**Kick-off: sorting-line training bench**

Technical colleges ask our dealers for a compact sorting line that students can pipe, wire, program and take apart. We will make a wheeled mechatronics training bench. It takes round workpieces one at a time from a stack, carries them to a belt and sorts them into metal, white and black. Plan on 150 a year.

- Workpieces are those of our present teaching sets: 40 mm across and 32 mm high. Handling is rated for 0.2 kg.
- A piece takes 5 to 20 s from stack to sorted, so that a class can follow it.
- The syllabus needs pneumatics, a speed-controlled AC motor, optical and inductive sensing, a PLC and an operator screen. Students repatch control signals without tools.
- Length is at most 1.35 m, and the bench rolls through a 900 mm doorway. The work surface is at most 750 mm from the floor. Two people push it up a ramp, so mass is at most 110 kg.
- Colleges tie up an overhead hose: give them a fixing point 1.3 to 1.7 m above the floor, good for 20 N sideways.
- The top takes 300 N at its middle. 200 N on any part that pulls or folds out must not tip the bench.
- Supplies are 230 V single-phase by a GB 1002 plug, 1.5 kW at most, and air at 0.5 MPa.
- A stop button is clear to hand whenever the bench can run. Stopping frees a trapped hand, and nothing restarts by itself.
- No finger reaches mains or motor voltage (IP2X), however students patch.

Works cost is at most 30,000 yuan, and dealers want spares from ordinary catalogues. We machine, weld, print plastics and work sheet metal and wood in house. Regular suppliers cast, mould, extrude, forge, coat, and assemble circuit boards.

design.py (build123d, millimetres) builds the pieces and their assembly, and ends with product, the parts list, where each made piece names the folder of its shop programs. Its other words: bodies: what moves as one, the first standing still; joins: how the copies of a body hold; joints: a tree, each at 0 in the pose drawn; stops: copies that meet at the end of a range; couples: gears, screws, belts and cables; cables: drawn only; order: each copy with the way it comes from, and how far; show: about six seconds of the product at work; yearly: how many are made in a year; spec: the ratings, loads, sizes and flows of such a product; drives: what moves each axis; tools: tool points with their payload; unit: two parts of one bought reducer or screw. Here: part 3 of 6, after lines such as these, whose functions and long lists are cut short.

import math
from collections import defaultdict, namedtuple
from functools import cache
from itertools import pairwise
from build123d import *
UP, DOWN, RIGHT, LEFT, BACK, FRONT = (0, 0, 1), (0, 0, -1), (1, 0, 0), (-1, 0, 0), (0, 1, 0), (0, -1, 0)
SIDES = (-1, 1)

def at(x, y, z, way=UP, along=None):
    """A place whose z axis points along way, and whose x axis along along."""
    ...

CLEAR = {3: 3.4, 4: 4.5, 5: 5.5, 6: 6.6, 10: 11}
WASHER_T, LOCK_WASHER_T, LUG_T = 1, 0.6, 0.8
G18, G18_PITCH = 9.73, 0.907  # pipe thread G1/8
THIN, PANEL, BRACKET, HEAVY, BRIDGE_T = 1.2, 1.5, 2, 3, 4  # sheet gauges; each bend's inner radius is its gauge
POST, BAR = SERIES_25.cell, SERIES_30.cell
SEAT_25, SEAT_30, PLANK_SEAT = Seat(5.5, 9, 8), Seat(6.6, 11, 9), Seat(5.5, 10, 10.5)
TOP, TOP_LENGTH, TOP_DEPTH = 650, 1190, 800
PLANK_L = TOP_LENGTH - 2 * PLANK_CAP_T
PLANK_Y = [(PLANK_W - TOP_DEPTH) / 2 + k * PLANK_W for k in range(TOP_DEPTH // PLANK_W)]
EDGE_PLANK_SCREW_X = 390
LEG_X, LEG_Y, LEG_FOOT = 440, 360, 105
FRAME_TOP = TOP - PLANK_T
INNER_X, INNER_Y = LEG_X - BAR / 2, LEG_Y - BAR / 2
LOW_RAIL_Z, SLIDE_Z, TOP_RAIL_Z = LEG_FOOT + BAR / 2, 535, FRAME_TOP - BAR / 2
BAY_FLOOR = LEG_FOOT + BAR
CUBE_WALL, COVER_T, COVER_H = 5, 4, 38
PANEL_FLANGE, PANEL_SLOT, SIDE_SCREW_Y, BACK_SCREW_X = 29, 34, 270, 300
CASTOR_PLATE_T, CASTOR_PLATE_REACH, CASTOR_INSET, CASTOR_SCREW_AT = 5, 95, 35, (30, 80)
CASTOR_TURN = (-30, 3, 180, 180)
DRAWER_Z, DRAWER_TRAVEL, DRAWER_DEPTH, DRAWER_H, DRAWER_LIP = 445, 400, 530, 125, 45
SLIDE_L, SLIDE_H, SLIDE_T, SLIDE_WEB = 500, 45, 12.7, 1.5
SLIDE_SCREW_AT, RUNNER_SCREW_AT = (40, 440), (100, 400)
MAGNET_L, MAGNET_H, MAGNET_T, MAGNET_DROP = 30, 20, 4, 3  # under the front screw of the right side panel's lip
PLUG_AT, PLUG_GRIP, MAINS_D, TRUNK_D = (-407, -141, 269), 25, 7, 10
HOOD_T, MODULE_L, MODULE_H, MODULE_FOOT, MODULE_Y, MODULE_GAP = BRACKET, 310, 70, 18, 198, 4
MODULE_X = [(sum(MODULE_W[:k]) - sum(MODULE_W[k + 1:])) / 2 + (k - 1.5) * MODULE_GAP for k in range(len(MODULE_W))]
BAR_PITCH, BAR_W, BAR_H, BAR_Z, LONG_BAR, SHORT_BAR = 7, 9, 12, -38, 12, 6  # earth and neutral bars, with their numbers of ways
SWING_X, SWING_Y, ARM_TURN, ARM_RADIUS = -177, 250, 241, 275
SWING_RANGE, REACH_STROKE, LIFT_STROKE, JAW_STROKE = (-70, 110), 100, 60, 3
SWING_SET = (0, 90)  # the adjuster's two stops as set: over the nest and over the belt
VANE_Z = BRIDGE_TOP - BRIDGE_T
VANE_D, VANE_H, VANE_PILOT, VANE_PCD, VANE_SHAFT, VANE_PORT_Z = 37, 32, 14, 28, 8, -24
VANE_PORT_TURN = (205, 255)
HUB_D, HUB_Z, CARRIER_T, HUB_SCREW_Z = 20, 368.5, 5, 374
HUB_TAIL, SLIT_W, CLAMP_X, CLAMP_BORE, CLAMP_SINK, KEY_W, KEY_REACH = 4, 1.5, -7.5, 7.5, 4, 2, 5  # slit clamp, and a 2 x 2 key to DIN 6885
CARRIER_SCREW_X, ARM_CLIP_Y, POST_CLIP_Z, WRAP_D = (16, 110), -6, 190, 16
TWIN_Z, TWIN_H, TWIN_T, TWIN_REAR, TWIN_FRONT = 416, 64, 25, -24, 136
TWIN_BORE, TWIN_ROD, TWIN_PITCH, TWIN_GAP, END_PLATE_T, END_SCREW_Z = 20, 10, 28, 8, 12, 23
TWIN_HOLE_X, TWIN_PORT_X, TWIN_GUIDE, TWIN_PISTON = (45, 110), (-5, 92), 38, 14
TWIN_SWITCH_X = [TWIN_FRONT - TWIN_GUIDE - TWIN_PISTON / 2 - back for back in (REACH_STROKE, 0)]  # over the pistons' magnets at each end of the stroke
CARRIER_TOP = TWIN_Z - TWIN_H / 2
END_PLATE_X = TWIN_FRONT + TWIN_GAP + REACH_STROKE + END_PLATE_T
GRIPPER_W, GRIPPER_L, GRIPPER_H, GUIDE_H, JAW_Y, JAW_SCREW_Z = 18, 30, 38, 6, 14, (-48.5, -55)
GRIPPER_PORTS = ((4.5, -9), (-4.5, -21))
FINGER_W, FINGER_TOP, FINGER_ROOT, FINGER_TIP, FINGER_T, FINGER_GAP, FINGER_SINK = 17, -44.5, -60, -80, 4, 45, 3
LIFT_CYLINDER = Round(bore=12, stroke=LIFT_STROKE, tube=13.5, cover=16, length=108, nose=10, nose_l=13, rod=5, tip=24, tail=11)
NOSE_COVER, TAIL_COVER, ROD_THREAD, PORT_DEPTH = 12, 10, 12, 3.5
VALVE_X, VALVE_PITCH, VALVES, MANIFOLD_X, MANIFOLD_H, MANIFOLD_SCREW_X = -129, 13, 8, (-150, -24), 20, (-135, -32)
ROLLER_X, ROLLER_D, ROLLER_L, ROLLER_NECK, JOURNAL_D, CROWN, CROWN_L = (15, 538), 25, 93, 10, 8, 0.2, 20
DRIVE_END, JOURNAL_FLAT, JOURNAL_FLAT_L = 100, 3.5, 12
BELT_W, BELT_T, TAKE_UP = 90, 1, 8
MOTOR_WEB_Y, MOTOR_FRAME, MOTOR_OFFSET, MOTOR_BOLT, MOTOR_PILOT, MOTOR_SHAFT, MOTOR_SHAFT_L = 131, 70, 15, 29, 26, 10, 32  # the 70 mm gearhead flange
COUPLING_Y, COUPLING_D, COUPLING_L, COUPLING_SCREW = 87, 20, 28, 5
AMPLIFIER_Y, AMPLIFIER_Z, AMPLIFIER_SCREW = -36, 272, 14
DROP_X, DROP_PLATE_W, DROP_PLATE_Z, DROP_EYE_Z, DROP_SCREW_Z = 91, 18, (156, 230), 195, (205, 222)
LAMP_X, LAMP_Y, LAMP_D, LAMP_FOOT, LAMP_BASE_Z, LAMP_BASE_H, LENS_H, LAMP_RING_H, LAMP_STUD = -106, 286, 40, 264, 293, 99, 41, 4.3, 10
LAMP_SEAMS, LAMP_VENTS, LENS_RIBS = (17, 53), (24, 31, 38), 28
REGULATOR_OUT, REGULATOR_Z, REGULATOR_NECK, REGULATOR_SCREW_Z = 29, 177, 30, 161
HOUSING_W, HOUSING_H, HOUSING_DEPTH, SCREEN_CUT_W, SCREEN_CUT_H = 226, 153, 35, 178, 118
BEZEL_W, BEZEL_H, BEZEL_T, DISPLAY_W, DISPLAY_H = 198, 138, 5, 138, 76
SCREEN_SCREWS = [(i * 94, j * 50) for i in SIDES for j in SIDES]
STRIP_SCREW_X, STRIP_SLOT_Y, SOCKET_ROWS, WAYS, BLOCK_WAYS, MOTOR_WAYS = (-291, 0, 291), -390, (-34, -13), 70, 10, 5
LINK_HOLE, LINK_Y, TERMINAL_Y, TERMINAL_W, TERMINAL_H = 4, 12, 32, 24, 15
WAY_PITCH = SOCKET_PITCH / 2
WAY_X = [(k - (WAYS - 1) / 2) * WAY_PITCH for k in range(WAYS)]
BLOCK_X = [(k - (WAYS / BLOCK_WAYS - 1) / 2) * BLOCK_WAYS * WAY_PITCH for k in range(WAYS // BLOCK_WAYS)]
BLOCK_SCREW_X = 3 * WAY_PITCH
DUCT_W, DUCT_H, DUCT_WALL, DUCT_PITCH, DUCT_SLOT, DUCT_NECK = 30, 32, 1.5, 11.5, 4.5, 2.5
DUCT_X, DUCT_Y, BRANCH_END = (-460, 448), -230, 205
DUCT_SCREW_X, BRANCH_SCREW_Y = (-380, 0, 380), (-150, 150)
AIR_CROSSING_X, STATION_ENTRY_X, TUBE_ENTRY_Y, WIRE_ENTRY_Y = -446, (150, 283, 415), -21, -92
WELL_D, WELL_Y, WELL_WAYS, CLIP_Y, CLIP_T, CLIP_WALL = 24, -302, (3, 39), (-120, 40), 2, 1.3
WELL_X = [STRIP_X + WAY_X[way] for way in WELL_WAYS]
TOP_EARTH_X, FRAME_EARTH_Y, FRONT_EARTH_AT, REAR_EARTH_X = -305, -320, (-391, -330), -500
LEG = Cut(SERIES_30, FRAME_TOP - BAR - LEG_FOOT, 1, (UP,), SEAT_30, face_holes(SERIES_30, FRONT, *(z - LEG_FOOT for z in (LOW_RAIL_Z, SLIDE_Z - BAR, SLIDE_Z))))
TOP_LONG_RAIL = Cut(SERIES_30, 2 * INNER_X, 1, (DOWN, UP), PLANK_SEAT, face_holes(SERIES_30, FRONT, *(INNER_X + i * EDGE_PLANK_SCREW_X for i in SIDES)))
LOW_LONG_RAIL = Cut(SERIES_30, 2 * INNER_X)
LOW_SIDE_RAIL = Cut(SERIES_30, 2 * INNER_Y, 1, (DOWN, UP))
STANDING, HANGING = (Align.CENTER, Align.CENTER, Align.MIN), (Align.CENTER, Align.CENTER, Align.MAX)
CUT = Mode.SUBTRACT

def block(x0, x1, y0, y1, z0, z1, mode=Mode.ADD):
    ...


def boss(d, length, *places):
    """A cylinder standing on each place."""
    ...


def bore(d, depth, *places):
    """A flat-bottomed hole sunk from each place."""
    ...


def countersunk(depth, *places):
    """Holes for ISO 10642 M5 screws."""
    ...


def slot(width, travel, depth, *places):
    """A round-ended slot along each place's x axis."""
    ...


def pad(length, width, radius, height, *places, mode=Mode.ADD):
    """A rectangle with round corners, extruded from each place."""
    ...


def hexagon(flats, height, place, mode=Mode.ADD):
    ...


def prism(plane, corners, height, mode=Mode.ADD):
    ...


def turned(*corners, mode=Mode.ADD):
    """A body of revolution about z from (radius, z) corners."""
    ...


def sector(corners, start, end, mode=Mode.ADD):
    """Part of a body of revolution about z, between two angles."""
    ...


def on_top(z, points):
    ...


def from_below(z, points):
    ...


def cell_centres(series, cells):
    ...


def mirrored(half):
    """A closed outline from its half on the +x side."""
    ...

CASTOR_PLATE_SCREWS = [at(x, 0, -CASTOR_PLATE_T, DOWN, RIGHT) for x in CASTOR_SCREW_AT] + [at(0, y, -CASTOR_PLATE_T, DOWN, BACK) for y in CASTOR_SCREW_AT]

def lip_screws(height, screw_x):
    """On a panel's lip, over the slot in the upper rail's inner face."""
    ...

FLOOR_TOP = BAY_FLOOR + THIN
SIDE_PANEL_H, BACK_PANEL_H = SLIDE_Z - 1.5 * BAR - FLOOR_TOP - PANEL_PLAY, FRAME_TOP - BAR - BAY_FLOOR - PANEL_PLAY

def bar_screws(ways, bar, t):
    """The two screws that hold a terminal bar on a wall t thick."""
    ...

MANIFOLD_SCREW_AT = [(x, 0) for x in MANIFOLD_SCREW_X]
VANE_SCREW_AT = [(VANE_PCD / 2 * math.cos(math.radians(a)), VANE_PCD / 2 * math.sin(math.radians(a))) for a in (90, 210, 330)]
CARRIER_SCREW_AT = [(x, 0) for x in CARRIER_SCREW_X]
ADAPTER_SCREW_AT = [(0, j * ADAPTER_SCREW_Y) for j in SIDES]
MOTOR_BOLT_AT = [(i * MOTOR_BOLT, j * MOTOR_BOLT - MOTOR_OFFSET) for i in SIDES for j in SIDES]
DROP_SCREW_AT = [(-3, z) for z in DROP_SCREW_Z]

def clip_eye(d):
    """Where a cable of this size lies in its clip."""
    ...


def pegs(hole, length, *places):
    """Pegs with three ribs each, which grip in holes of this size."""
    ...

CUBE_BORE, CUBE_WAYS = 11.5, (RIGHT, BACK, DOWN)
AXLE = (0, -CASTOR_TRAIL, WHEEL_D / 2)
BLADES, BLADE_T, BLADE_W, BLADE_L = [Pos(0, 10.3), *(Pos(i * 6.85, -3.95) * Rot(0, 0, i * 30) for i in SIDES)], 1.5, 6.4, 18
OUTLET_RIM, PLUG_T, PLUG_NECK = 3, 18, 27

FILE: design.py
@cache
def make_plug():
    """Moulded over the end of its lead, which enters at the origin."""
    with BuildPart() as part:
        pad(32, 38, 8, PLUG_T, at(0, PLUG_T / 2, -PLUG_NECK, FRONT))
        fillet(part.edges().group_by(Axis.Y)[0], 4)
        pad(19, 22, 3, -0.6, at(0, -PLUG_T / 2, -PLUG_NECK, FRONT), mode=CUT)
        boss(11, 9, at(0, 0, 0, DOWN))
        bore(MAINS_D, PLUG_GRIP, at(0, 0, 0))
        with Locations(at(0, PLUG_T / 2, -PLUG_NECK, FRONT)), Locations(*BLADES):
            Box(BLADE_T, BLADE_W, BLADE_L, align=HANGING)
    return part.part


# ---------------------------------------------------------------- bought units: pneumatics

def ports(size):
    """A round cylinder's M5 ports, at its nose and at its tail."""
    return [at(size.cover / 2, 0, z, RIGHT, DOWN) for z in (-NOSE_COVER / 2, TAIL_COVER / 2 - size.length)]


def rod_section(size, play, start, end, mode=Mode.ADD):
    """The lift's rod is a hexagon, so that the gripper cannot turn."""
    if size is LIFT_CYLINDER:
        hexagon(size.rod + 1 + play, end - start, at(0, 0, start), mode)
    else:
        with Locations((0, 0, start)):
            Cylinder((size.rod + play) / 2, end - start, align=STANDING, mode=mode)


@cache
def make_cylinder(size):
    """Its shoulder is z = 0, and the rod comes out along z."""
    rear = TAIL_COVER - size.length
    with BuildPart() as part:
        boss(size.nose, size.nose_l, at(0, 0, 0))
        pad(size.cover, size.cover, 0.25 * size.cover, -NOSE_COVER, at(0, 0, 0))
        boss(size.tube, size.length, at(0, 0, 0, DOWN))
        pad(size.cover, size.cover, 0.25 * size.cover, -TAIL_COVER, at(0, 0, rear))
        if size.tail:
            boss(size.tube + 1.5, 9, at(0, 0, rear + 1), at(0, 0, -NOSE_COVER - 1, DOWN))
            boss(size.tube - 0.5, size.tail, at(0, 0, -size.length, DOWN))
        bore(size.bore, -rear - NOSE_COVER, at(0, 0, -NOSE_COVER))
        rod_section(size, 0.08, -NOSE_COVER, size.nose_l, CUT)
        bore(5, PORT_DEPTH, *ports(size))
    return part.part


@cache
def make_piston_rod(size):
    """As it stands retracted."""
    rear, thread = TAIL_COVER - size.length, size.tip - size.rod / 2
    with BuildPart() as part:
        boss(size.bore - 0.08, -rear - NOSE_COVER - size.stroke, at(0, 0, rear))
        rod_section(size, 0, rear, thread)
        boss(size.rod, size.rod / 2 + ROD_THREAD - 2, at(0, 0, thread))
    return part.part


THROTTLE_MOUTH = Vector(15, 0, 7.5)


@cache
def make_throttle():
    """Meter-out elbow for 4 mm tube, which leaves along x."""
    with BuildPart() as part:
        turned((0, -3), (2.5, -3), (2.5, 0), (3.6, 0), (3.6, 2.5), (4.3, 2.5), (4.3, 12), (1.6, 12), (1.6, 16), (2.6, 16), (2.6, 19.5), (0, 19.5))
        hexagon(7.6, 2.4, at(0, 0, 0))
        hexagon(6.5, 2.5, at(0, 0, 12))
        boss(7.8, THROTTLE_MOUTH.X - 2, at(0, 0, THROTTLE_MOUTH.Z, RIGHT))
        boss(8.6, 1.2, at(*THROTTLE_MOUTH, LEFT))
        boss(5.6, 3, at(*THROTTLE_MOUTH, LEFT))
        bore(4.2, 8, at(*THROTTLE_MOUTH, RIGHT))
    return part.part


@cache
def make_band_switch(tube):
    with BuildPart() as part:
        boss(tube + 1.6, 6, at(0, 0, -3))
        block(tube / 2, tube / 2 + 7, -3.5, 3.5, -10, 10)
        bore(tube, 6, at(0, 0, 3))
        block(-tube, 0, 0.5 - tube / 2, tube / 2 - 0.5, -3, 3, CUT)
    return part.part


SWITCH_LUG, SWITCH_LUG_W, SWITCH_EYE = 2.5, 7, (6.25, 2.75)  # the reed lies this far beside the screw, and this high


@cache
def make_switch():
    with BuildPart() as part:
        Box(SWITCH_LUG_W, SWITCH_LUG_W, SWITCH_LUG, align=STANDING)
        block(-10, 10, SWITCH_LUG_W / 2, 9, 0, 5.5)
        boss(2, 0.8, at(-6, 6.25, 5.5))
        bore(3.2, SWITCH_LUG, at(0, 0, SWITCH_LUG))
    return part.part


VANE_PORTS = [Rot(0, 0, a) * at(VANE_D / 2 - 0.6, 0, VANE_PORT_Z, RIGHT, DOWN) for a in VANE_PORT_TURN]
VANE_ROOM, VANE_ROOM_Z, VANE_T, VANE_NECK, ADJUSTER_D, ADJUSTER_H = 28, (-27, -7), 4, 10, 22, 23

# In the adjuster's drum a lever on the shaft meets two stops, each clamped by a screw through a slot in the rim
DRUM_D, DRUM_H, DRUM_WALL, SWING_STOP_D, SWING_STOP_R, SWING_STOP_STEM = 30, 6, 2, 5.8, 10, 2
DRUM_FLOOR = DRUM_WALL - DRUM_H - VANE_H
SWING_STOP_Z = (DRUM_FLOOR - VANE_H) / 2
SWING_STOP_LEAD = math.degrees(math.asin((VANE_T + SWING_STOP_D) / 2 / SWING_STOP_R))
SWING_STOP_TURN = [ARM_TURN + 180 + angle + i * SWING_STOP_LEAD for angle, i in zip(SWING_SET, SIDES)]
SWING_STOP_RANGE = ((SWING_RANGE[0] - SWING_SET[0], 0), (SWING_SET[0] - SWING_SET[1], SWING_RANGE[1] - SWING_SET[1]))

# Under the drum the shaft carries a magnet that points along the arm. Each switch is clamped to a slider in a curved T-slot, and set over the magnet at its stop
SLIDER_Z, SLIDER_R, SLIDER_H, SLIDER_ARC, MAGNET_ROOM = -VANE_H - 17, (5.1, 9.8), 6, 60, 8
SWING_SWITCH_SEAT, SLIDER_THREAD = (at(r, 0, SLIDER_Z, RIGHT, DOWN) for r in (ADJUSTER_D / 2, SLIDER_R[1]))
SWING_SWITCH_TURN = [ARM_TURN + angle - math.degrees(math.atan2(SWITCH_EYE[0], ADJUSTER_D / 2 + SWITCH_EYE[1])) for angle in SWING_SET]
SWING_SWITCH_RANGE = (SWING_STOP_RANGE[0], (-20, SWING_STOP_RANGE[1][1]))


def band(inner, outer, height):
    """The section of a ring at the sliders' level."""
    return [(r, SLIDER_Z + k * height / 2) for r, k in ((inner, -1), (outer, -1), (outer, 1), (inner, 1))]


@cache
def make_vane_case():
    """Hangs under z = 0; the vane swings through half a turn between the faces of a fixed stop."""
    low, high = VANE_ROOM_Z
    with BuildPart() as part:
        turned((VANE_NECK / 2 + 0.03, HEAVY), (VANE_PILOT / 2, HEAVY), (VANE_PILOT / 2, 0), (VANE_D / 2, 0), (VANE_D / 2, -14), (VANE_D / 2 - 0.4, -14.4), (VANE_D / 2, -14.8),
               (VANE_D / 2, -VANE_H), (VANE_NECK / 2 + 0.03, -VANE_H))
        with BuildSketch(Plane.XY.offset(low)):
            Circle(VANE_ROOM / 2)
            with Locations(Rot(0, 0, ARM_TURN + sum(SWING_RANGE) / 2) * Pos(VANE_ROOM / 2 - VANE_T / 2, 0)):
                Rectangle(VANE_ROOM, VANE_ROOM, mode=Mode.INTERSECT)
        extrude(amount=high - low, mode=CUT)
        bore(3, VANE_H, *(Rot(0, 0, a) * at(VANE_D / 2, 0, 0) for a in (15, 105, 295)))
        bore(9.5, 2, *(port * Pos(0, 0, 2) for port in VANE_PORTS))
        bore(5, PORT_DEPTH, *VANE_PORTS)
        bore(3, 6, *on_top(0, VANE_SCREW_AT))
    return part.part


@cache
def make_vane_shaft():
    low, high = VANE_ROOM_Z
    shoulder, end = HUB_Z - VANE_Z, CARRIER_TOP - 1 - VANE_Z
    with BuildPart() as part:
        turned((0, DRUM_FLOOR + 0.1), (VANE_NECK / 2, DRUM_FLOOR + 0.1), (VANE_NECK / 2, shoulder), (VANE_SHAFT / 2 - 0.01, shoulder), (VANE_SHAFT / 2 - 0.01, end - 0.5), (VANE_SHAFT / 2 - 0.5, end), (0, end))
        block(0, VANE_ROOM / 2 - 0.2, -VANE_T / 2, VANE_T / 2, low + 0.03, high - 0.03)
        block(-SWING_STOP_R - 2, 0, -VANE_T / 2, VANE_T / 2, DRUM_FLOOR + 0.1, -VANE_H - 0.1)
        block(0, KEY_REACH - 0.2, 0.01 - KEY_W / 2, KEY_W / 2 - 0.01, shoulder + 2, end - 2)
        boss(MAGNET_ROOM / 2, DRUM_FLOOR - SLIDER_Z + SLIDER_H / 2 + 1, at(0, 0, SLIDER_Z - SLIDER_H / 2))
        block(0, MAGNET_ROOM / 2 - 0.4, -1, 1, SLIDER_Z - SLIDER_H / 2, SLIDER_Z + SLIDER_H / 2)
    return part.part


@cache
def make_vane_adjuster():
    with BuildPart() as part:
        boss(DRUM_D, DRUM_H, at(0, 0, -VANE_H, DOWN))
        boss(ADJUSTER_D, ADJUSTER_H, at(0, 0, -VANE_H, DOWN))
        bore(DRUM_D - 2 * DRUM_WALL, DRUM_H - DRUM_WALL, at(0, 0, -VANE_H))
        for turn, (start, end) in zip(SWING_STOP_TURN, SWING_STOP_RANGE):
            with BuildSketch(Plane.XY.offset(SWING_STOP_Z)):
                SlotArc(Edge.make_circle((DRUM_D - DRUM_WALL) / 2, start_angle=turn + start, end_angle=turn + end), 2 * DRUM_WALL)
            extrude(amount=SWING_STOP_STEM / 2 + 0.05, both=True, mode=CUT)
        bore(MAGNET_ROOM, ADJUSTER_H - DRUM_WALL, at(0, 0, -VANE_H))
        for turn, (start, end) in zip(SWING_SWITCH_TURN, SWING_SWITCH_RANGE):
            for section in (band(SLIDER_R[0] - 0.1, SLIDER_R[1], SLIDER_H + 0.1), band(SLIDER_R[0], ADJUSTER_D, 3.2)):
                sector(section, turn + start - SLIDER_ARC / 2, turn + end + SLIDER_ARC / 2, CUT)
    return part.part


@cache
def make_swing_slider():
    """A curved nut for a switch's screw, which lies along x; its tongue stands out of the slot, and keeps the switch upright."""
    with BuildPart() as part:
        sector(band(*SLIDER_R, SLIDER_H), -SLIDER_ARC / 2, SLIDER_ARC / 2)
        block(SLIDER_R[1] - 1.5, ADJUSTER_D / 2 + SWITCH_LUG - 0.2, -SWITCH_LUG_W / 2 - 1.2, -SWITCH_LUG_W / 2, SLIDER_Z - 1.5, SLIDER_Z + 1.5)
        bore(3, SLIDER_R[1], SLIDER_THREAD)
    return part.part


@cache
def make_swing_stop():
    """Stands on the x axis, with its clamp screw's head on the drum's rim."""
    with BuildPart() as part:
        boss(SWING_STOP_D, DRUM_H - DRUM_WALL - 0.08, at(SWING_STOP_R, 0, DRUM_FLOOR + 0.04))
        block(SWING_STOP_R, DRUM_D / 2, 0.05 - DRUM_WALL, DRUM_WALL - 0.05, SWING_STOP_Z - SWING_STOP_STEM / 2, SWING_STOP_Z + SWING_STOP_STEM / 2)
        boss(3.8, 2, at(DRUM_D / 2, 0, SWING_STOP_Z, RIGHT))
        hexagon(1.5, -1.2, at(DRUM_D / 2 + 2, 0, SWING_STOP_Z, RIGHT), CUT)
    return part.part


TWIN_PORTS = [at(x, 0, TWIN_H / 2, UP, FRONT) for x in TWIN_PORT_X]
TWIN_SWITCHES = [at(x, -TWIN_T / 2, 0, FRONT) for x in TWIN_SWITCH_X]
TWIN_AXES = [(0, k * TWIN_PITCH / 2) for k in SIDES]
ARM_CLIP = at(TWIN_REAR, ARM_CLIP_Y, 0, LEFT, FRONT)


@cache
def make_twin_body():
    """Stands on edge, with its middle on the x axis."""
    chamber = TWIN_FRONT - TWIN_GUIDE
    with BuildPart() as part:
        pad(TWIN_T, TWIN_H, 1, TWIN_FRONT - TWIN_REAR, at(TWIN_REAR, 0, 0, RIGHT))
        for k in SIDES:
            block(TWIN_REAR, TWIN_FRONT, -TWIN_T / 2, 3.5 - TWIN_T / 2, k * 24.5, k * 28.5, CUT)
        mouths = [at(TWIN_FRONT, y, z, RIGHT) for y, z in TWIN_AXES]
        bore(TWIN_BORE + 0.6, 3, *mouths, *(at(TWIN_REAR, y, z, LEFT) for y, z in TWIN_AXES))
        boss(15, 2, *(mouth * Pos(0, 0, -3) for mouth in mouths))
        with BuildSketch(*(Plane(mouth * Pos(0, 0, -3)) for mouth in mouths)):  # the clips that retain the front covers
            Circle(TWIN_BORE / 2 + 0.5)
            with Locations((0.6, 0)):
                Circle(TWIN_BORE / 2 - 1.6, mode=CUT)
            with Locations((TWIN_BORE / 2, 0)):
                Rectangle(6, 5, mode=CUT)
        extrude(amount=1.2)
        bore(TWIN_ROD + 0.06, TWIN_GUIDE, *mouths)
        bore(TWIN_BORE, REACH_STROKE + TWIN_PISTON, *(at(chamber, y, z, RIGHT) for y, z in TWIN_AXES))
        hexagon(7, TWIN_GAP - 1, at(TWIN_FRONT, -6, 0, RIGHT))
        bore(4.5, TWIN_T, *(at(x, TWIN_T / 2, 0, BACK) for x in TWIN_HOLE_X))
        bore(7.5, 2.5, *(at(x, -TWIN_T / 2, 0, FRONT) for x in TWIN_HOLE_X))
        bore(4, 6.5, *from_below(-TWIN_H / 2, CARRIER_SCREW_AT))
        bore(5, PORT_DEPTH, *TWIN_PORTS)
        bore(1.5, 9, *TWIN_PORTS)
        bore(3, 5, *TWIN_SWITCHES)
        bore(5, 8, ARM_CLIP)
    return part.part


@cache
def make_twin_rods():
    """Pistons, rods and end plate, as they stand extended."""
    piston = TWIN_FRONT - TWIN_GUIDE - TWIN_PISTON
    with BuildPart() as part:
        starts = [at(piston, y, z, RIGHT) for y, z in TWIN_AXES]
        boss(TWIN_BORE - 0.06, TWIN_PISTON, *starts)
        boss(TWIN_ROD, END_PLATE_X - piston - 1, *starts)
        pad(TWIN_T - 1, TWIN_H - 2, 1, -END_PLATE_T, at(END_PLATE_X, 0, 0, RIGHT))
        bore(5, END_PLATE_T, *(at(END_PLATE_X, 0, k * END_SCREW_Z, RIGHT) for k in SIDES))
    return part.part


GRIPPER_PORT_PLACES = [at(x, -GRIPPER_L / 2, z, FRONT, lean) for (x, z), lean in zip(GRIPPER_PORTS, ((0.6, 0, 0.8), UP))]
GRIPPER_SWITCH = at(GRIPPER_W / 2, 2, -20, RIGHT, UP)
JAW_OPEN = JAW_Y + 3


@cache
def make_gripper_body():
    guide = -GRIPPER_H
    with BuildPart() as part:
        pad(GRIPPER_W, GRIPPER_L, 1, guide, at(0, 0, 0))
        block(-8.5, 8.5, -JAW_OPEN - 2, JAW_OPEN + 2, guide - GUIDE_H, guide)
        for j in SIDES:
            block(-5.5, 5.5, j * (5 - JAW_STROKE), j * JAW_OPEN, guide - 4.5, guide - 1, CUT)
            block(-4.1, 4.1, j * (5 - JAW_STROKE), j * JAW_OPEN, guide - GUIDE_H, guide - 1, CUT)
            block(-4, 4, j * GRIPPER_L / 2, j * (GRIPPER_L / 2 - 1.2), guide, guide + 9, CUT)
        block(-4.2, 4.2, -13, 13, guide - 1, guide + 2.2, CUT)
        bore(3, 6, *on_top(0, ADAPTER_SCREW_AT), GRIPPER_SWITCH)
        bore(5, PORT_DEPTH, *GRIPPER_PORT_PLACES)
    return part.part


@cache
def make_jaw():
    """The jaw on the +y side, open, with its rack."""
    guide = -GRIPPER_H
    with BuildPart() as part:
        block(-5.46, 5.46, 5, JAW_OPEN, guide - 4.46, guide - 1.04)
        block(-4, 4, JAW_Y - 6, JAW_Y, FINGER_ROOT + 1, guide - 4)
        block(0.5, 4, 6, 12, guide - 2, guide)
        block(0.5, 4, -8, 12, guide - 0.4, guide + 2)
        bore(3, 6, *(at(0, JAW_Y, z, BACK) for z in JAW_SCREW_Z))
    return part.part


MANIFOLD_INLET, VALVE_PORT_Y, VALVE_PORT_Z = at(MANIFOLD_X[0] - 12, 2, 12, LEFT), (-7, 9), 42


@cache
def make_manifold():
    with BuildPart() as part:
        block(*MANIFOLD_X, -20, 24, 0, MANIFOLD_H)
        boss(11, 12, MANIFOLD_INLET * Rot(180, 0, 0))
        hexagon(12, 5, MANIFOLD_INLET * Pos(0, 0, -12))
        bore(6.2, 12, MANIFOLD_INLET)
        for y in (-13, 17):  # silencers at one end of the exhausts, plugs at the other
            boss(8, 14, at(MANIFOLD_X[0], y, 8, LEFT))
            hexagon(10, 4, at(MANIFOLD_X[0], y, 8, LEFT))
            hexagon(10, 3, at(MANIFOLD_X[1], y, 8, RIGHT))
        bore(4, 10, *from_below(0, MANIFOLD_SCREW_AT))
    return part.part


@cache
def make_valve(coils):
    with BuildPart() as part:
        block(-6.2, 6.2, -20, 22, 0, 28)
        for j in SIDES[:coils]:
            block(-5.8, 5.8, j * 19, j * 44, 2, 27)
        for y in VALVE_PORT_Y:
            hexagon(8, 5, at(0, y, 28))
        boss(8, VALVE_PORT_Z - 28, *on_top(28, [(0, y) for y in VALVE_PORT_Y]))
        bore(4.2, 8, *on_top(VALVE_PORT_Z, [(0, y) for y in VALVE_PORT_Y]))
    return part.part


@cache
def make_dump_valve():
    """The bank's first station: all air passes it, and without current it vents the bank through the silencer on its top."""
    with BuildPart() as part:
        block(-6.2, 6.2, -20, 22, 0, 28)
        block(-5.8, 5.8, -19, -44, 2, 27)
        hexagon(10, 4, at(0, 2, 28))
        boss(9, 16, at(0, 2, 28))
    return part.part


@cache
def make_coil_plug():
    with BuildPart() as part:
        block(-4, 4, -50, -44, 14, 25)
    return part.part


REGULATOR_PORT_Z, BOWL_R = -25, 16
REGULATOR_PORTS = [at(i * 22, 0, REGULATOR_PORT_Z, (i, 0, 0)) for i in SIDES]
GAUGE_SEAT, GAUGE_R, GAUGE_FACE = at(0, -22, REGULATOR_PORT_Z, FRONT), 16.5, 17


@cache
def make_regulator_body():
    with BuildPart() as part:
        pad(40, 40, 7, -37, at(0, 0, -15))
        with Locations((0, 0, -22)), GridLocations(40, 40, 2, 2):
            Box(13, 13, 16, align=HANGING, mode=CUT)
        boss(18, 4, *(port * Rot(180, 0, 0) for port in (*REGULATOR_PORTS, GAUGE_SEAT)))
        turned((BOWL_R, -52), (BOWL_R + 0.8, -52), (BOWL_R + 1.5, -53), (BOWL_R + 1.5, -91), (BOWL_R - 1, -96), (6, -98), (6, -96), (BOWL_R, -90))
        slot(7, 24, 3, *(Rot(0, 0, a) * at(BOWL_R + 2, 0, -71, RIGHT, UP) for a in (45, 135, 225, 315)))
        block(-7, 7, -20.5, -BOWL_R, -64, -50)
        boss(2, 12, at(-6, -20.5, -62, RIGHT))
        bore(G18, 8, *REGULATOR_PORTS, GAUGE_SEAT)
    return part.part


@cache
def make_regulator_bowl():
    """Stands inside the body's guard, with its drain below."""
    with BuildPart() as part:
        turned((BOWL_R - 2, -52), (BOWL_R, -52), (BOWL_R, -90), (6, -96), (6, -106), (3.5, -106), (3.5, -115), (0, -115), (0, -94), (BOWL_R - 2, -88))
    return part.part


@cache
def make_regulator_bonnet():
    with BuildPart() as part:
        pad(41, 41, 7, -10, at(0, 0, -5))
        turned((0, 0), (18.5, 0), (20, -1.5), (20, -5), (0, -5))
        with Locations((0, 0, -5)), GridLocations(32, 32, 2, 2):
            Cylinder(2.4, 2, align=STANDING)
        turned((0, 0), (REGULATOR_NECK / 2, 0), (REGULATOR_NECK / 2, 11), (13, 11), (13, 13), (14.7, 14), (14.6, 17), (14, 17.5), (14.6, 18), (13.8, 44), (12, 46), (0, 46))
        with Locations((0, 0, 46)), PolarLocations(14.8, 12):
            Cylinder(1.4, 26, align=HANGING, mode=CUT)
    return part.part


@cache
def make_gauge():
    with BuildPart() as part:
        turned((0, -7), (G18 / 2, -7), (G18 / 2, 0), (7, 0), (7, 4), (GAUGE_R - 1, 4), (GAUGE_R, 5), (GAUGE_R, GAUGE_FACE + 2), (GAUGE_R - 2, GAUGE_FACE + 2), (GAUGE_R - 2, GAUGE_FACE - 1),
               (1.6, GAUGE_FACE - 1), (1.6, GAUGE_FACE + 1.2), (0, GAUGE_FACE + 1.2))
        with Locations(Pos(0, 0, GAUGE_FACE + 0.8) * Rot(0, 0, -58) * Pos(3, 0)):
            Box(18, 1, 0.5)
    return part.part


@cache
def make_gauge_dial():
    with BuildPart() as part:
        turned((1.6, GAUGE_FACE - 1), (GAUGE_R - 2, GAUGE_FACE - 1), (GAUGE_R - 2, GAUGE_FACE), (1.6, GAUGE_FACE))
        with Locations((0, 0, GAUGE_FACE)), PolarLocations(GAUGE_R - 4.5, 11, -45, 270, endpoint=True):
            Box(3, 0.6, 0.6, mode=CUT)
    return part.part


FITTING_L = 12


@cache
def make_fitting():
    with BuildPart() as part:
        turned((2, -7), (G18 / 2, -7), (G18 / 2, 0), (5.5, 0), (5.5, FITTING_L - 3), (4, FITTING_L - 3), (4, FITTING_L - 1.5), (5.5, FITTING_L - 1.5), (5.5, FITTING_L), (2, FITTING_L))
        hexagon(12, 6, at(0, 0, 0))
        bore(6.2, FITTING_L, at(0, 0, FITTING_L))
    return part.part


# ---------------------------------------------------------------- bought units: drive, sensors, signals, wiring

MOTOR_L = 118
MOTOR_EARTH = at(0, -MOTOR_OFFSET - 16, -MOTOR_L, DOWN, FRONT)


@cache
def make_gearmotor():
    """Its flange is z = 0, and its shaft comes out along z."""
    with BuildPart() as part:
        pad(MOTOR_FRAME, MOTOR_FRAME, 6, -42, at(0, -MOTOR_OFFSET, 0))
        pad(MOTOR_FRAME, MOTOR_FRAME, 6, -7, at(0, -MOTOR_OFFSET, -42.5))
        with Locations((0, -MOTOR_OFFSET, 0)):
            Cylinder(MOTOR_FRAME / 2 - 1, MOTOR_L, align=HANGING)
        chamfer(part.edges().group_by(Axis.Z)[0], 4)
        boss(MOTOR_PILOT, 3, at(0, 0, 0))
        bore(MOTOR_SHAFT + 0.06, 25, at(0, 0, 3))
        bore(14.06, 6, at(0, 0, -16))
        bore(5, 12, *on_top(0, MOTOR_BOLT_AT), MOTOR_EARTH)
    return part.part


@cache
def make_motor_shaft():
    r = MOTOR_SHAFT / 2
    with BuildPart() as part:
        turned((0, -21.97), (7, -21.97), (7, -16.03), (r, -16.03), (r, MOTOR_SHAFT_L - 0.5), (r - 0.5, MOTOR_SHAFT_L), (0, MOTOR_SHAFT_L))
        block(-r, r, r - 0.5, r, 7, MOTOR_SHAFT_L, CUT)
    return part.part


COUPLING_SCREWS = [at(COUPLING_D / 2, 0, z, RIGHT) for z in (COUPLING_SCREW, COUPLING_L - COUPLING_SCREW)]


@cache
def make_coupling():
    middle = DRIVE_END - COUPLING_Y + 0.5
    with BuildPart() as part:
        turned((JOURNAL_D / 2 + 0.01, 0), (COUPLING_D / 2, 0), (COUPLING_D / 2, COUPLING_L), (MOTOR_SHAFT / 2 + 0.01, COUPLING_L), (MOTOR_SHAFT / 2 + 0.01, middle), (JOURNAL_D / 2 + 0.01, middle))
        for k in range(4):
            block(-COUPLING_D, COUPLING_D, (-1) ** k * -6.5, (-1) ** k * COUPLING_D, 10 + 2.4 * k, 10.7 + 2.4 * k, CUT)
        bore(4, COUPLING_D / 2, *COUPLING_SCREWS)
    return part.part


@cache
def make_belt():
    with BuildPart() as part:
        with BuildSketch(Plane.XZ):
            SlotCenterToCenter(ROLLER_X[1] - ROLLER_X[0], ROLLER_D + 2 * BELT_T)
            SlotCenterToCenter(ROLLER_X[1] - ROLLER_X[0], ROLLER_D, mode=CUT)
        extrude(amount=BELT_W / 2, both=True)
    return part.part


@cache
def make_barrel_sensor(d, thread, length):
    """Looks along -z from z = 0."""
    with BuildPart() as part:
        turned((0, 0), (d / 2, 0), (d / 2, thread), (0.43 * d, thread), (0.43 * d, length - 5), (0.43 * d - 0.3, length - 4.5), (0.43 * d, length - 4), (0.3 * d, length), (0, length))
    return part.part


@cache
def make_drawer_magnet():
    """Lies on z = 0, with its screw at the origin."""
    with BuildPart() as part:
        pad(MAGNET_L, MAGNET_H, 2, MAGNET_T, at(0, MAGNET_DROP, 0))
        countersunk(MAGNET_T, at(0, 0, MAGNET_T))
    return part.part


@cache
def make_pick_sensor():
    with BuildPart() as part:
        pad(11, 16, 1.5, 24, at(0, 0, 0))
        bore(6, 0.6, at(0, -8, 17, FRONT))
        bore(3, 6, *from_below(0, [(0, j * 4) for j in SIDES]))
    return part.part


@cache
def make_drop_sensor():
    """In the frame of its plate, behind which it stands."""
    with BuildPart() as part:
        pad(14, 42, 1.5, -18, at(0, DROP_EYE_Z + 13, 0))
        bore(5, 0.6, at(0, DROP_EYE_Z, 0))
        bore(3, 6, *on_top(0, DROP_SCREW_AT))
    return part.part


AMPLIFIER_T, AMPLIFIER_LAMPS = 10, ((-30, 6), (-22, 6))


@cache
def make_amplifier():
    """Lies on its side on z = 0."""
    with BuildPart() as part:
        pad(72, 22, 2, AMPLIFIER_T, at(0, -1, 0))
        bore(3.2, AMPLIFIER_T, *on_top(AMPLIFIER_T, [(i * AMPLIFIER_SCREW, 0) for i in SIDES]))
        boss(3, 0.6, *on_top(AMPLIFIER_T, AMPLIFIER_LAMPS))
    return part.part


@cache
def make_amplifier_lid():
    with BuildPart() as part:
        prism(Plane.XY.offset(0.5), [(-30, 10), (30, 10), (27, 14), (-27, 14)], AMPLIFIER_T - 1)
    return part.part


@cache
def make_lamp_base():
    """Stands on its bracket with z = 0."""
    pole, r = LAMP_BASE_Z - LAMP_FOOT, LAMP_D / 2
    seams = [corner for z in LAMP_SEAMS for corner in ((r, pole + z - 0.4), (r - 0.4, pole + z), (r, pole + z + 0.4))]
    with BuildPart() as part:
        turned((3, -11), (LAMP_STUD / 2, -11), (LAMP_STUD / 2, 0), (7, 0), (7, pole), (r - 1, pole), (r, pole + 1), *seams, (r, pole + LAMP_BASE_H), (3, pole + LAMP_BASE_H))
        slot(2, 12, 3, *(at(r, 0, pole + z, RIGHT) for z in LAMP_VENTS))
    return part.part


@cache
def make_lens():
    with BuildPart() as part:
        with BuildSketch():
            Circle(LAMP_D / 2)
            with PolarLocations(LAMP_D / 2 + 1.6, LENS_RIBS):
                Circle(2, mode=CUT)
            Circle(LAMP_D / 2 - 3, mode=CUT)
        extrude(amount=LENS_H)
    return part.part


@cache
def make_lamp_cap():
    with BuildPart() as part:
        turned((0, 0), (LAMP_D / 2, 0), (LAMP_D / 2, 6), (LAMP_D / 2 - 1.5, 7), (0, 7.5))
    return part.part


OVERLAY_W, OVERLAY_H, OVERLAY_T = BEZEL_W - 19, BEZEL_H - 12, 0.8


@cache
def make_screen_case():
    """In the housing's frame."""
    with BuildPart() as part:
        pad(BEZEL_W, BEZEL_H, 3, -BEZEL_T, at(0, 0, 0))
        chamfer(part.edges().group_by(Axis.Z)[0], 1.5)
        pad(SCREEN_CUT_W - 1, SCREEN_CUT_H - 1, 2, 24, at(0, 0, 0))
        pad(OVERLAY_W, OVERLAY_H, 1, OVERLAY_T, at(0, 0, -BEZEL_T), mode=CUT)
        block(-70, 70, -SCREEN_CUT_H / 2, -38, 12, 24, CUT)
        bore(3, 4.1, *on_top(0, SCREEN_SCREWS))
    return part.part


@cache
def make_screen_overlay():
    with BuildPart() as part:
        with BuildSketch(Plane.XY.offset(-BEZEL_T)):
            RectangleRounded(OVERLAY_W, OVERLAY_H, 1)
            Rectangle(DISPLAY_W, DISPLAY_H, mode=CUT)
        extrude(amount=OVERLAY_T)
    return part.part


@cache
def make_screen_glass():
    with BuildPart() as part:
        block(-DISPLAY_W / 2, DISPLAY_W / 2, -DISPLAY_H / 2, DISPLAY_H / 2, 0.3 - BEZEL_T, OVERLAY_T - BEZEL_T)
    return part.part


BLOCK_L, BLOCK_H, BLOCK_SEAT, TERMINAL_MOUTH_Z = BLOCK_WAYS * WAY_PITCH - 0.4, TERMINAL_H - 1.5, 4, 7.5
TERMINAL_MOUTH, TERMINAL_RECESS, TERMINAL_CLAMP, DRIVER_HOLE = 6, 3.5, 4, 3.4  # finger-safe to IP2X, with the lid on or off


@cache
def make_terminal_block():
    """Each clamp lies deep in a mouth that takes no finger, and its screw under a driver hole. The apron carries a bush for each link through the housing."""
    rows = TERMINAL_W - 2 * TERMINAL_RECESS - TERMINAL_CLAMP
    with BuildPart() as part:
        Box(BLOCK_L, TERMINAL_W, BLOCK_H, align=STANDING)
        with Locations((0, 0, TERMINAL_MOUTH_Z)), GridLocations(WAY_PITCH, TERMINAL_W, BLOCK_WAYS, 2):
            Box(TERMINAL_MOUTH, 2 * (TERMINAL_RECESS + TERMINAL_CLAMP), TERMINAL_MOUTH, mode=CUT)
            Box(WAY_PITCH - 3.4, 1.2, BLOCK_H - TERMINAL_MOUTH_Z, align=STANDING, mode=CUT)
        with Locations((0, 0, TERMINAL_MOUTH_Z + 1.2)), GridLocations(WAY_PITCH, rows, BLOCK_WAYS, 2):
            Cylinder(DRIVER_HOLE / 2, BLOCK_H, align=STANDING, mode=CUT)
            Box(TERMINAL_MOUTH, TERMINAL_CLAMP, 0.8, align=STANDING)
            Cylinder(1.5, 1.8, align=STANDING)
        with Locations((0, 0, BLOCK_H / 2)), GridLocations(2 * WAY_PITCH, TERMINAL_W, BLOCK_WAYS // 2 - 1, 2):
            Box(0.8, 4, BLOCK_H, mode=CUT)
        bushes = on_top(1, [(way - BLOCK_X[0], LINK_Y - TERMINAL_Y) for way in WAY_X[:BLOCK_WAYS]])
        block(-BLOCK_L / 2, BLOCK_L / 2, LINK_Y - TERMINAL_Y - 3, 0, 0, 1)
        boss(LINK_HOLE - 0.4, 3, *(bush * Rot(180, 0, 0) for bush in bushes))
        bore(2.2, 3, *bushes)
        seats = on_top(BLOCK_H, [(i * BLOCK_SCREW_X, 0) for i in SIDES])
        bore(6.2, BLOCK_H - BLOCK_SEAT, *seats)
        bore(3.2, BLOCK_H, *seats)
    return part.part


@cache
def make_terminal_lid():
    with BuildPart() as part:
        block(-BLOCK_L / 2, BLOCK_L / 2, -TERMINAL_W / 2, TERMINAL_W / 2, BLOCK_H, TERMINAL_H)
        with Locations((0, 0, TERMINAL_H)), GridLocations(2 * WAY_PITCH, 0, BLOCK_WAYS // 2 - 1, 1):
            Box(0.8, TERMINAL_W, 1.4, mode=CUT)
        pegs(6.2, 4, *from_below(BLOCK_H, [(i * BLOCK_SCREW_X, 0) for i in SIDES]))
    return part.part


DUCT_BODY, DUCT_EAVE = DUCT_W / 2 - 1.2, DUCT_H - 1.2
DUCT_L, BRANCH_START = DUCT_X[1] - DUCT_X[0], DUCT_Y + DUCT_W / 2
BRANCH_L = BRANCH_END - BRANCH_START
DUCT_HOLES, BRANCH_HOLES = tuple(x - DUCT_X[0] for x in DUCT_SCREW_X), tuple(y - BRANCH_START for y in BRANCH_SCREW_Y)

# Where fingers are broken out: middle, length and side
DUCT_GAPS = tuple((x - DUCT_X[0], length, side) for x, length, side in (
    *((AIR_CROSSING_X, 14, j) for j in SIDES), (SWING_X, 2 * (DUCT_BODY - DUCT_WALL), 1), *((x, 46, 1) for x in STATION_ENTRY_X)))
BRANCH_GAPS = (TUBE_ENTRY_Y - BRANCH_START, 70, 1), (WIRE_ENTRY_Y - BRANCH_START, 35, 1)


def duct_slots(length):
    return [DUCT_PITCH * (k + 1) for k in range(int(length / DUCT_PITCH) - 1)]


@cache
def make_duct(length, holes, gaps):
    """Runs along x."""
    inner = DUCT_BODY - DUCT_WALL
    with BuildPart() as part:
        prism(Plane.YZ, mirrored([(inner, DUCT_WALL), (inner, DUCT_EAVE), (DUCT_BODY, DUCT_EAVE), (DUCT_BODY, DUCT_EAVE - 2), (DUCT_BODY - 0.5, DUCT_EAVE - 2), (DUCT_BODY, DUCT_EAVE - 4), (DUCT_BODY, 0)]), length)
        with Locations(*((x, 0, 6.5) for x in duct_slots(length))):
            Box(DUCT_SLOT, DUCT_W, 15, align=STANDING, mode=CUT)
            Box(DUCT_NECK, DUCT_W, 20, align=STANDING, mode=CUT)
        for x, gap, side in gaps:
            block(x - gap / 2, x + gap / 2, 0, side * DUCT_W, DUCT_WALL, DUCT_EAVE - 4, CUT)
        bore(CLEAR[5], DUCT_WALL, *on_top(DUCT_WALL, [(x, 0) for x in holes]))
    return part.part


@cache
def make_duct_lid(length):
    with BuildPart() as part:
        prism(Plane.YZ, mirrored([(DUCT_BODY, DUCT_EAVE), (DUCT_BODY, DUCT_EAVE - 2), (DUCT_BODY - 0.45, DUCT_EAVE - 2), (DUCT_BODY + 0.05, DUCT_EAVE - 4), (DUCT_W / 2, DUCT_EAVE - 4), (DUCT_W / 2, DUCT_H)]), length)
    return part.part


# ---------------------------------------------------------------- where the copies stand, in the order of assembly

PLACES, WHERE, BODIES, JOINS = defaultdict(list), {}, defaultdict(list, frame=[]), []
Bolts = namedtuple("Bolts", "nuts washers screws")


def fit(piece, *places, body="frame"):
    """Notes where copies of a piece stand, and gives their names."""
    names = [f"{piece}-{len(PLACES[piece]) + k + 1}" for k in range(len(places))]
    PLACES[piece] += places
    WHERE.update(zip(names, places))
    BODIES[body] += names
    return names


def within(frame, places):
    return [frame * place for place in places]


def lifted(places, by):
    return [place * Pos(0, 0, by) for place in places]


def join(kind, copies, hosts):
    """Joins each copy to its own host, or all of them to one."""
    JOINS.extend([copy, host, kind] for copy, host in zip(copies, hosts * len(copies) if len(hosts) == 1 else hosts))


def heading(place, way=UP):
    return [round(v, 4) + 0 for v in (place * Pos(way)).position - place.position]


def put(way, travel, *copies):
    return {"put": list(copies), "from": list(way), "travel": travel}


def axial(copies, travel=None, way=UP):
    """Steps in which copies come along their own axes; a screw comes from just beyond its length."""
    ways = defaultdict(list)
    for copy in copies:
        ways[tuple(heading(WHERE[copy], way))].append(copy)
    return [put(way, travel or float(names[0].rpartition("-")[0].rpartition("x")[2]) + 12, *names) for way, names in ways.items()]


def group(name, *steps):
    return {"group": name, "steps": list(steps)}


def bolts(places, grip, screw, nut="Slot nut 6", washers=False):
    """Screws whose heads bear at these places, into hammer nuts grip below; each place's x axis runs along the slot. An upright slot takes spring nuts."""
    if abs(heading(places[0], RIGHT)[2]) > 0.9:
        nut = "Spring nut 6"
    return Bolts(fit(nut, *lifted(places, -grip)), fit("Washer M5", *places) if washers else [], fit(screw, *lifted(places, WASHER_T * washers)))


def drop_nuts(*sets):
    """A hammer nut drops into its slot and turns a quarter."""
    return [{**put(heading(WHERE[nut]), 10, nut), "turn": {"at": list(WHERE[nut].position), "axis": heading(WHERE[nut]), "angle": 90}} for one in sets for nut in one.nuts]


def tighten(*sets):
    return [step for one in sets for step in (*axial(one.washers, 6), *axial(one.screws))]


def seat_screws(cut, copies, screw):
    return fit(screw, *(WHERE[copy] * seat for copy in copies for seat in lifted(cut.screws, -cut.seat.depth)))


def strips(cut, copies, faces, span=None):
    """Cover strips in the slots of these faces, over the whole length or a span of it."""
    start, end = span or (0, cut.length)
    half, centres, names = cut.series.cell / 2, cell_centres(cut.series, cut.cells), []
    for copy in copies:
        for way in faces:
            spots = [(x, way[1] * half) for x in centres] if way[1] else [(way[0] * (centres[-1] + half), 0)]
            new = fit(f"Strip {cut.series.mouth:.0f}x{end - start:g}", *(WHERE[copy] * at(x, y, start, way, UP) for x, y in spots))
            join("snap", new, [copy])
            names += new
    return names


def caps(cut, copies, end):
    names = fit("End cap" if cut.cells == 1 else "Wide end cap", *(WHERE[copy] * at(0, 0, cut.length * (end == UP), end) for copy in copies))
    join("press", names, copies)
    return names


def throttles(*places, body="frame"):
    return fit("Throttle", *places, body=body)


def switches(frame, seats, body, screw="Pan screw M3x6"):
    return fit("Switch", *within(frame, seats), body=body), fit(screw, *within(frame, lifted(seats, SWITCH_LUG)), body=body)


def earth_point(place, fastener, body="frame", washer="Lock washer"):
    """A toothed washer on bare metal, a lug, and the nut or screw that clamps them; gives the lug and the steps."""
    stack = [fit(piece, place * Pos(0, 0, z), body=body) for piece, z in ((washer, 0), ("Earth lug", LOCK_WASHER_T), (fastener, LOCK_WASHER_T + LUG_T))]
    return stack[1][0], [step for copies in stack for step in axial(copies, 15)]


def earth_stud(place, t, body="frame"):
    """An earth point on a screw of its own, through a sheet t thick that is masked there."""
    screw = fit("Button screw M5x10", place * at(0, 0, -t, DOWN), body=body)
    lug, steps = earth_point(place, "Nut M5", body)
    return lug, axial(screw) + steps


def round_cylinder(name, size, place, body, moving, out, wall, elbows, switch):
    """A cylinder in a bracket's wall, with its nut, lock nut, throttles and switch; gives case, rod, throttles, switch and steps."""
    case, rod = fit(f"{name} cylinder", place, body=body), fit(f"{name} rod", place * Pos(0, 0, out), body=moving)
    nut = fit(f"Thin nut M{size.nose}x1", place * Pos(0, 0, wall), body=body)
    lock = fit(f"Thin nut M{size.rod}", place * Pos(0, 0, out + size.tip - size.rod / 2), body=moving)
    fittings = throttles(*(place * port * Rot(0, 0, a) for port, a in zip(ports(size), elbows)), body=body)
    band = fit(f"{name} switch", place * Pos(0, 0, switch[0]) * Rot(0, 0, switch[1]), body=body)
    join("snap", band, case)
    steps = [put(heading(place, DOWN), out + 45, *case, *rod), *axial(nut, out + 30), *axial(lock, 15), *axial(fittings, 10)]
    return case[0], rod[0], fittings, band[0], steps


BENCH = Pos(0, 0, TOP)
CORNERS = [Pos(i * LEG_X, j * LEG_Y) * Rot(0, 0, turn) for i, j, turn in ((-1, -1, 0), (1, -1, 90), (1, 1, 180), (-1, 1, 270))]

# Frame
legs = fit("Leg", *(Pos(corner.position) * Pos(0, 0, LEG_FOOT) * Rot(0, 0, 180 * (k > 1)) for k, corner in enumerate(CORNERS)))
low_side_rails = fit("Low side rail", *(at(i * LEG_X, -INNER_Y, LOW_RAIL_Z, BACK) for i in SIDES))
slide_rails = fit("Slide rail", *(at(i * LEG_X, -INNER_Y, SLIDE_Z - BAR / 2, BACK, UP) for i in SIDES))
top_side_rails = fit("Top side rail", *(at(i * LEG_X, -INNER_Y, TOP_RAIL_Z, BACK) for i in SIDES))
top_long_rails = fit("Top long rail", *(at(-INNER_X, j * LEG_Y, TOP_RAIL_Z, RIGHT) for j in SIDES))
low_long_rails = fit("Low long rail", *(at(-INNER_X, j * LEG_Y, LOW_RAIL_Z, RIGHT) for j in SIDES))

leg_screws = seat_screws(LEG, legs, "Cap screw M6x35")
cubes = fit("Corner cube", *lifted(CORNERS, TOP_RAIL_Z))
cube_screws = fit("Button screw M6x20", *(WHERE[cube] * at(*((BAR / 2 - CUBE_WALL) * Vector(way)), tuple(-Vector(way))) for cube in cubes for way in CUBE_WAYS))
corner_covers = fit("Corner cover", *lifted(CORNERS, TOP_RAIL_Z))
join("press", corner_covers, cubes)
castor_plates = fit("Castor plate", *lifted(CORNERS, LEG_FOOT))
castor_bolts = bolts([WHERE[plate] * screw for plate in castor_plates for screw in CASTOR_PLATE_SCREWS], CASTOR_PLATE_T, "Button screw M5x12", "Slot nut 8")
CASTORS = [Pos((corner * Pos(CASTOR_INSET, CASTOR_INSET)).position) * Rot(0, 0, turn) for corner, turn in zip(CORNERS, CASTOR_TURN)]
castors = [fit(f"{kind} stem", place) + fit(f"{kind} fork", place, body=f"castor {k}") + fit(f"{kind} wheel", place * at(*AXLE, RIGHT), body=f"wheel {k}")
           for k, place, kind in zip((1, 2, 3, 4), CASTORS, ("Braked castor", "Braked castor", "Castor", "Castor"))]
castor_nuts = fit("Lock nut M10", *lifted(CASTORS, LEG_FOOT))
frame_strips = (strips(LEG, legs, (FRONT, LEFT, RIGHT)) + strips(TOP_LONG_RAIL, top_long_rails[:1], (LEFT,)) + strips(TOP_LONG_RAIL, top_long_rails[1:], (RIGHT,))
                + strips(LOW_LONG_RAIL, low_long_rails[:1], (LEFT, BACK)) + strips(LOW_LONG_RAIL, low_long_rails[1:], (RIGHT,))
                + strips(LOW_SIDE_RAIL, [low_side_rails[0], top_side_rails[0]], (LEFT,)) + strips(LOW_SIDE_RAIL, [low_side_rails[1], top_side_rails[1]], (RIGHT,)))

floor_panel = fit("Floor panel", at(0, 0, FLOOR_TOP, DOWN))
SIDE_WALLS, BACK_WALL = [Pos(i * LEG_X, 0, FLOOR_TOP) * Rot(0, 0, 90 * i) for i in SIDES], Pos(0, LEG_Y, BAY_FLOOR) * Rot(0, 0, 180)
side_panels, back_panel = fit("Side panel", *SIDE_WALLS), fit("Back panel", BACK_WALL)
side_bolts = bolts([wall * at(i * SIDE_SCREW_Y, 0, THIN) for wall in SIDE_WALLS for i in SIDES], 2 * THIN, "Button screw M5x8", "Slot nut 8")
back_bolts = bolts([BACK_WALL * at(i * BACK_SCREW_X, 0, THIN) for i in SIDES], THIN, "Button screw M5x8", "Slot nut 8")
LEFT_LIP, (MAGNET, RIGHT_LIP) = (within(wall, lip_screws(SIDE_PANEL_H, SIDE_SCREW_Y)) for wall in SIDE_WALLS)
lip_bolts = bolts([*LEFT_LIP, RIGHT_LIP, *within(BACK_WALL, lip_screws(BACK_PANEL_H, BACK_SCREW_X))], THIN, "Button screw M5x8", "Slot nut 8")
magnet, magnet_bolts = fit("Drawer magnet", MAGNET), bolts(lifted([MAGNET], MAGNET_T), MAGNET_T + THIN, "Sunk screw M5x12", "Slot nut 8")
SLIDES = [Pos(i * INNER_X, -INNER_Y, SLIDE_Z) * Rot(0, 180 * (i > 0), 0) for i in SIDES]
channels, runners = fit("Slide channel", *SLIDES), fit("Slide runner", *SLIDES, body="drawer")
slide_bolts = bolts([slide * at(SLIDE_WEB, y, 0, RIGHT) for slide in SLIDES for y in SLIDE_SCREW_AT], SLIDE_WEB, "Button screw M5x8", "Slot nut 8")

frame_steps = [
    {"put": legs[:1]}, put(BACK, 40, low_side_rails[0]), put(BACK, 40, legs[3]), *axial(leg_screws[::9]),
    put(UP, 40, cubes[0], cubes[3]), put(UP, 40, top_side_rails[0]), put(RIGHT, 40, *top_long_rails, *low_long_rails), *axial(cube_screws[:3] + cube_screws[9:]),
    put(RIGHT, 40, cubes[1], cubes[2]), put(RIGHT, 40, legs[1], legs[2]), put(RIGHT, 40, low_side_rails[1], top_side_rails[1]), *axial(cube_screws[3:9]), *axial(leg_screws[3:9:3]),
    *axial(corner_covers, 15, FRONT), *drop_nuts(castor_bolts), put(DOWN, 20, *castor_plates), *tighten(castor_bolts),
    *(put(DOWN, 30, *castor) for castor in castors), *axial(castor_nuts, 25)]
bay_steps = [
    *(put((i, 0, 0), 40, rail) for i, rail in zip(SIDES, slide_rails)), *axial(leg_screws[1::3] + leg_screws[2::3]), *axial(frame_strips, 8),
    *drop_nuts(side_bolts, back_bolts, lip_bolts, magnet_bolts, slide_bolts),
    {"put": back_panel, "turn": {"at": [0, INNER_Y, BAY_FLOOR], "axis": list(RIGHT), "angle": 30}, "path": [[0, 0, 5], [0, -2 * LEG_Y - 50, 0]]},  # leant in through the bay, and stood up
    put(UP, 60, *floor_panel), *axial(side_panels, 50, BACK),
    *({"put": [screw], "path": [[0, 0, 20], heading(WHERE[(side_panels + back_panel)[k // 2]], (0, 80, 0))]} for k, screw in enumerate(side_bolts.screws + back_bolts.screws)),
    *axial(magnet, 15), *tighten(magnet_bolts), *axial(lip_bolts.screws[:-2]),
    *({"put": [screw], "path": [[0, -20, 0], [0, 0, -100], [0, -2 * LEG_Y - 50, 0]]} for screw in lip_bolts.screws[-2:]),
    *(put((-i, 0, 0), 30, *pair) for i, pair in zip(SIDES, zip(channels, runners))), *tighten(slide_bolts)]

# Top
planks = [name for k, y in enumerate(PLANK_Y) for name in fit("Cable plank" if k == 1 else "Plank", at(-PLANK_L / 2, y, TOP, RIGHT))]
plank_caps = fit("Plank cap", *(at(i * PLANK_L / 2, y, TOP, (i, 0, 0), (0, i, 0)) for i in SIDES for y in PLANK_Y))
join("press", plank_caps, planks * 2)
PLANK_GRIP = BAR - PLANK_SEAT.depth
PLANK_SCREWS = [at(i * (EDGE_PLANK_SCREW_X if abs(y) == LEG_Y else LEG_X), y, FRAME_TOP - PLANK_GRIP, DOWN) for y in PLANK_Y for i in SIDES]
plank_bolts = Bolts(fit("Slot nut 6", *lifted(PLANK_SCREWS, -PLANK_GRIP)), fit("Head washer", *PLANK_SCREWS), fit("Cap screw M5x25", *lifted(PLANK_SCREWS, LOCK_WASHER_T)))
top_steps = [step for k, plank in enumerate(planks) for step in (
    group(f"plank {k + 1}", {"put": [plank]}, *drop_nuts(Bolts(plank_bolts.nuts[2 * k:2 * k + 2], [], [])), *axial(plank_caps[k::len(planks)], 12)), put(UP, 30, f"@plank {k + 1}"))]
top_steps += [step for row in (slice(2), slice(2, -2, 2), slice(3, -2, 2), slice(-2, None)) for step in (*axial(plank_bolts.washers[row], 20), *axial(plank_bolts.screws[row]))]
well_grommets = fit("Plank grommet", *on_top(TOP, [(x, WELL_Y) for x in WELL_X]))
motor_clips, trunk_clips = (fit(f"Clip {d}", *(at(x + clip_eye(d)[0], y, FRAME_TOP, DOWN, LEFT) for y in CLIP_Y)) for x, d in zip(WELL_X, (MAINS_D, TRUNK_D)))
clip_bolts = bolts([WHERE[clip] * Pos(0, 0, CLIP_T) for clip in motor_clips + trunk_clips], CLIP_T, "Button screw M5x8")
TOP_EARTH, FRAME_EARTH = at(TOP_EARTH_X, PLANK_Y[1], FRAME_TOP, DOWN, LEFT), at(-INNER_X, FRAME_EARTH_Y, TOP_RAIL_Z, RIGHT)
top_earth_nut, frame_earth_nut = Bolts(fit("Slot nut 6", TOP_EARTH), [], []), Bolts(fit("Slot nut 8", FRAME_EARTH), [], [])
(top_lug, top_earth_steps), (frame_lug, frame_earth_steps) = earth_point(TOP_EARTH, "Button screw M5x6"), earth_point(FRAME_EARTH, "Button screw M5x8", washer="Contact washer")
FRONT_EARTH, REAR_EARTHS = at(*FRONT_EARTH_AT, TOP), [at(REAR_EARTH_X, y, FRAME_TOP, DOWN, LEFT) for y in PLANK_Y[-2:]]
edge_earth_nuts = Bolts(fit("Slot nut 6", FRONT_EARTH, *REAR_EARTHS), [], [])
(front_lug, *rear_lugs), edge_earth_steps = zip(*(earth_point(place, "Button screw M5x6") for place in (FRONT_EARTH * Rot(0, 0, 90), *REAR_EARTHS)))
top_steps += [*axial(well_grommets, 25), *drop_nuts(clip_bolts, top_earth_nut, edge_earth_nuts), *axial(motor_clips + trunk_clips, 15), *tighten(clip_bolts), *top_earth_steps,
              *(step for steps in edge_earth_steps for step in steps)]
frame_steps += [*drop_nuts(frame_earth_nut), *frame_earth_steps]

# Drawer and its modules
DRAWER = Pos(0, -LEG_Y - BAR / 2, DRAWER_Z)
POWER, INVERTER, PLC, BUTTONS = MODULES = [DRAWER * Pos(x, MODULE_Y, THIN + MODULE_H) for x in MODULE_X]
FRONT_FACE = DRAWER * at(0, 0, 0, BACK, LEFT)
PHASE_COLOURS = ("Yellow", "Green", "Red")
Lead = namedtuple("Lead", "socket plug steps")


def in_drawer(piece, frame, places):
    return fit(piece, *within(frame, places), body="drawer")


def sockets(kinds, frame, points, panel, body="drawer"):
    names = [name for kind, place in zip(kinds, on_top(0, points)) for name in fit(f"{kind} socket", frame * place, body=body)]
    join("snap", names, panel)
    return names


def through_wall(piece, nut, place, t=HOOD_T):
    """A gland or socket with its nut behind the wall; gives it and the steps."""
    part, lock = fit(piece, place, body="drawer"), in_drawer(nut, place, [at(0, 0, -t, DOWN)])
    return part[0], axial(part, 25) + axial(lock, 20)


def plugged(kind, place, nut="Gland nut"):
    socket, steps = through_wall(f"{kind} socket", nut, place)
    return Lead(socket, fit(f"{kind} plug", place, body="drawer")[0], steps)


def terminal_bar(ways, place, t=HOOD_T, body="drawer"):
    bar, screws = fit("Long bar" if ways == LONG_BAR else "Short bar", place, body=body), fit("Button screw M4x8", *bar_screws(ways, place, t), body=body)
    return bar[0], [put(DOWN, 45, *bar), *axial(screws)]
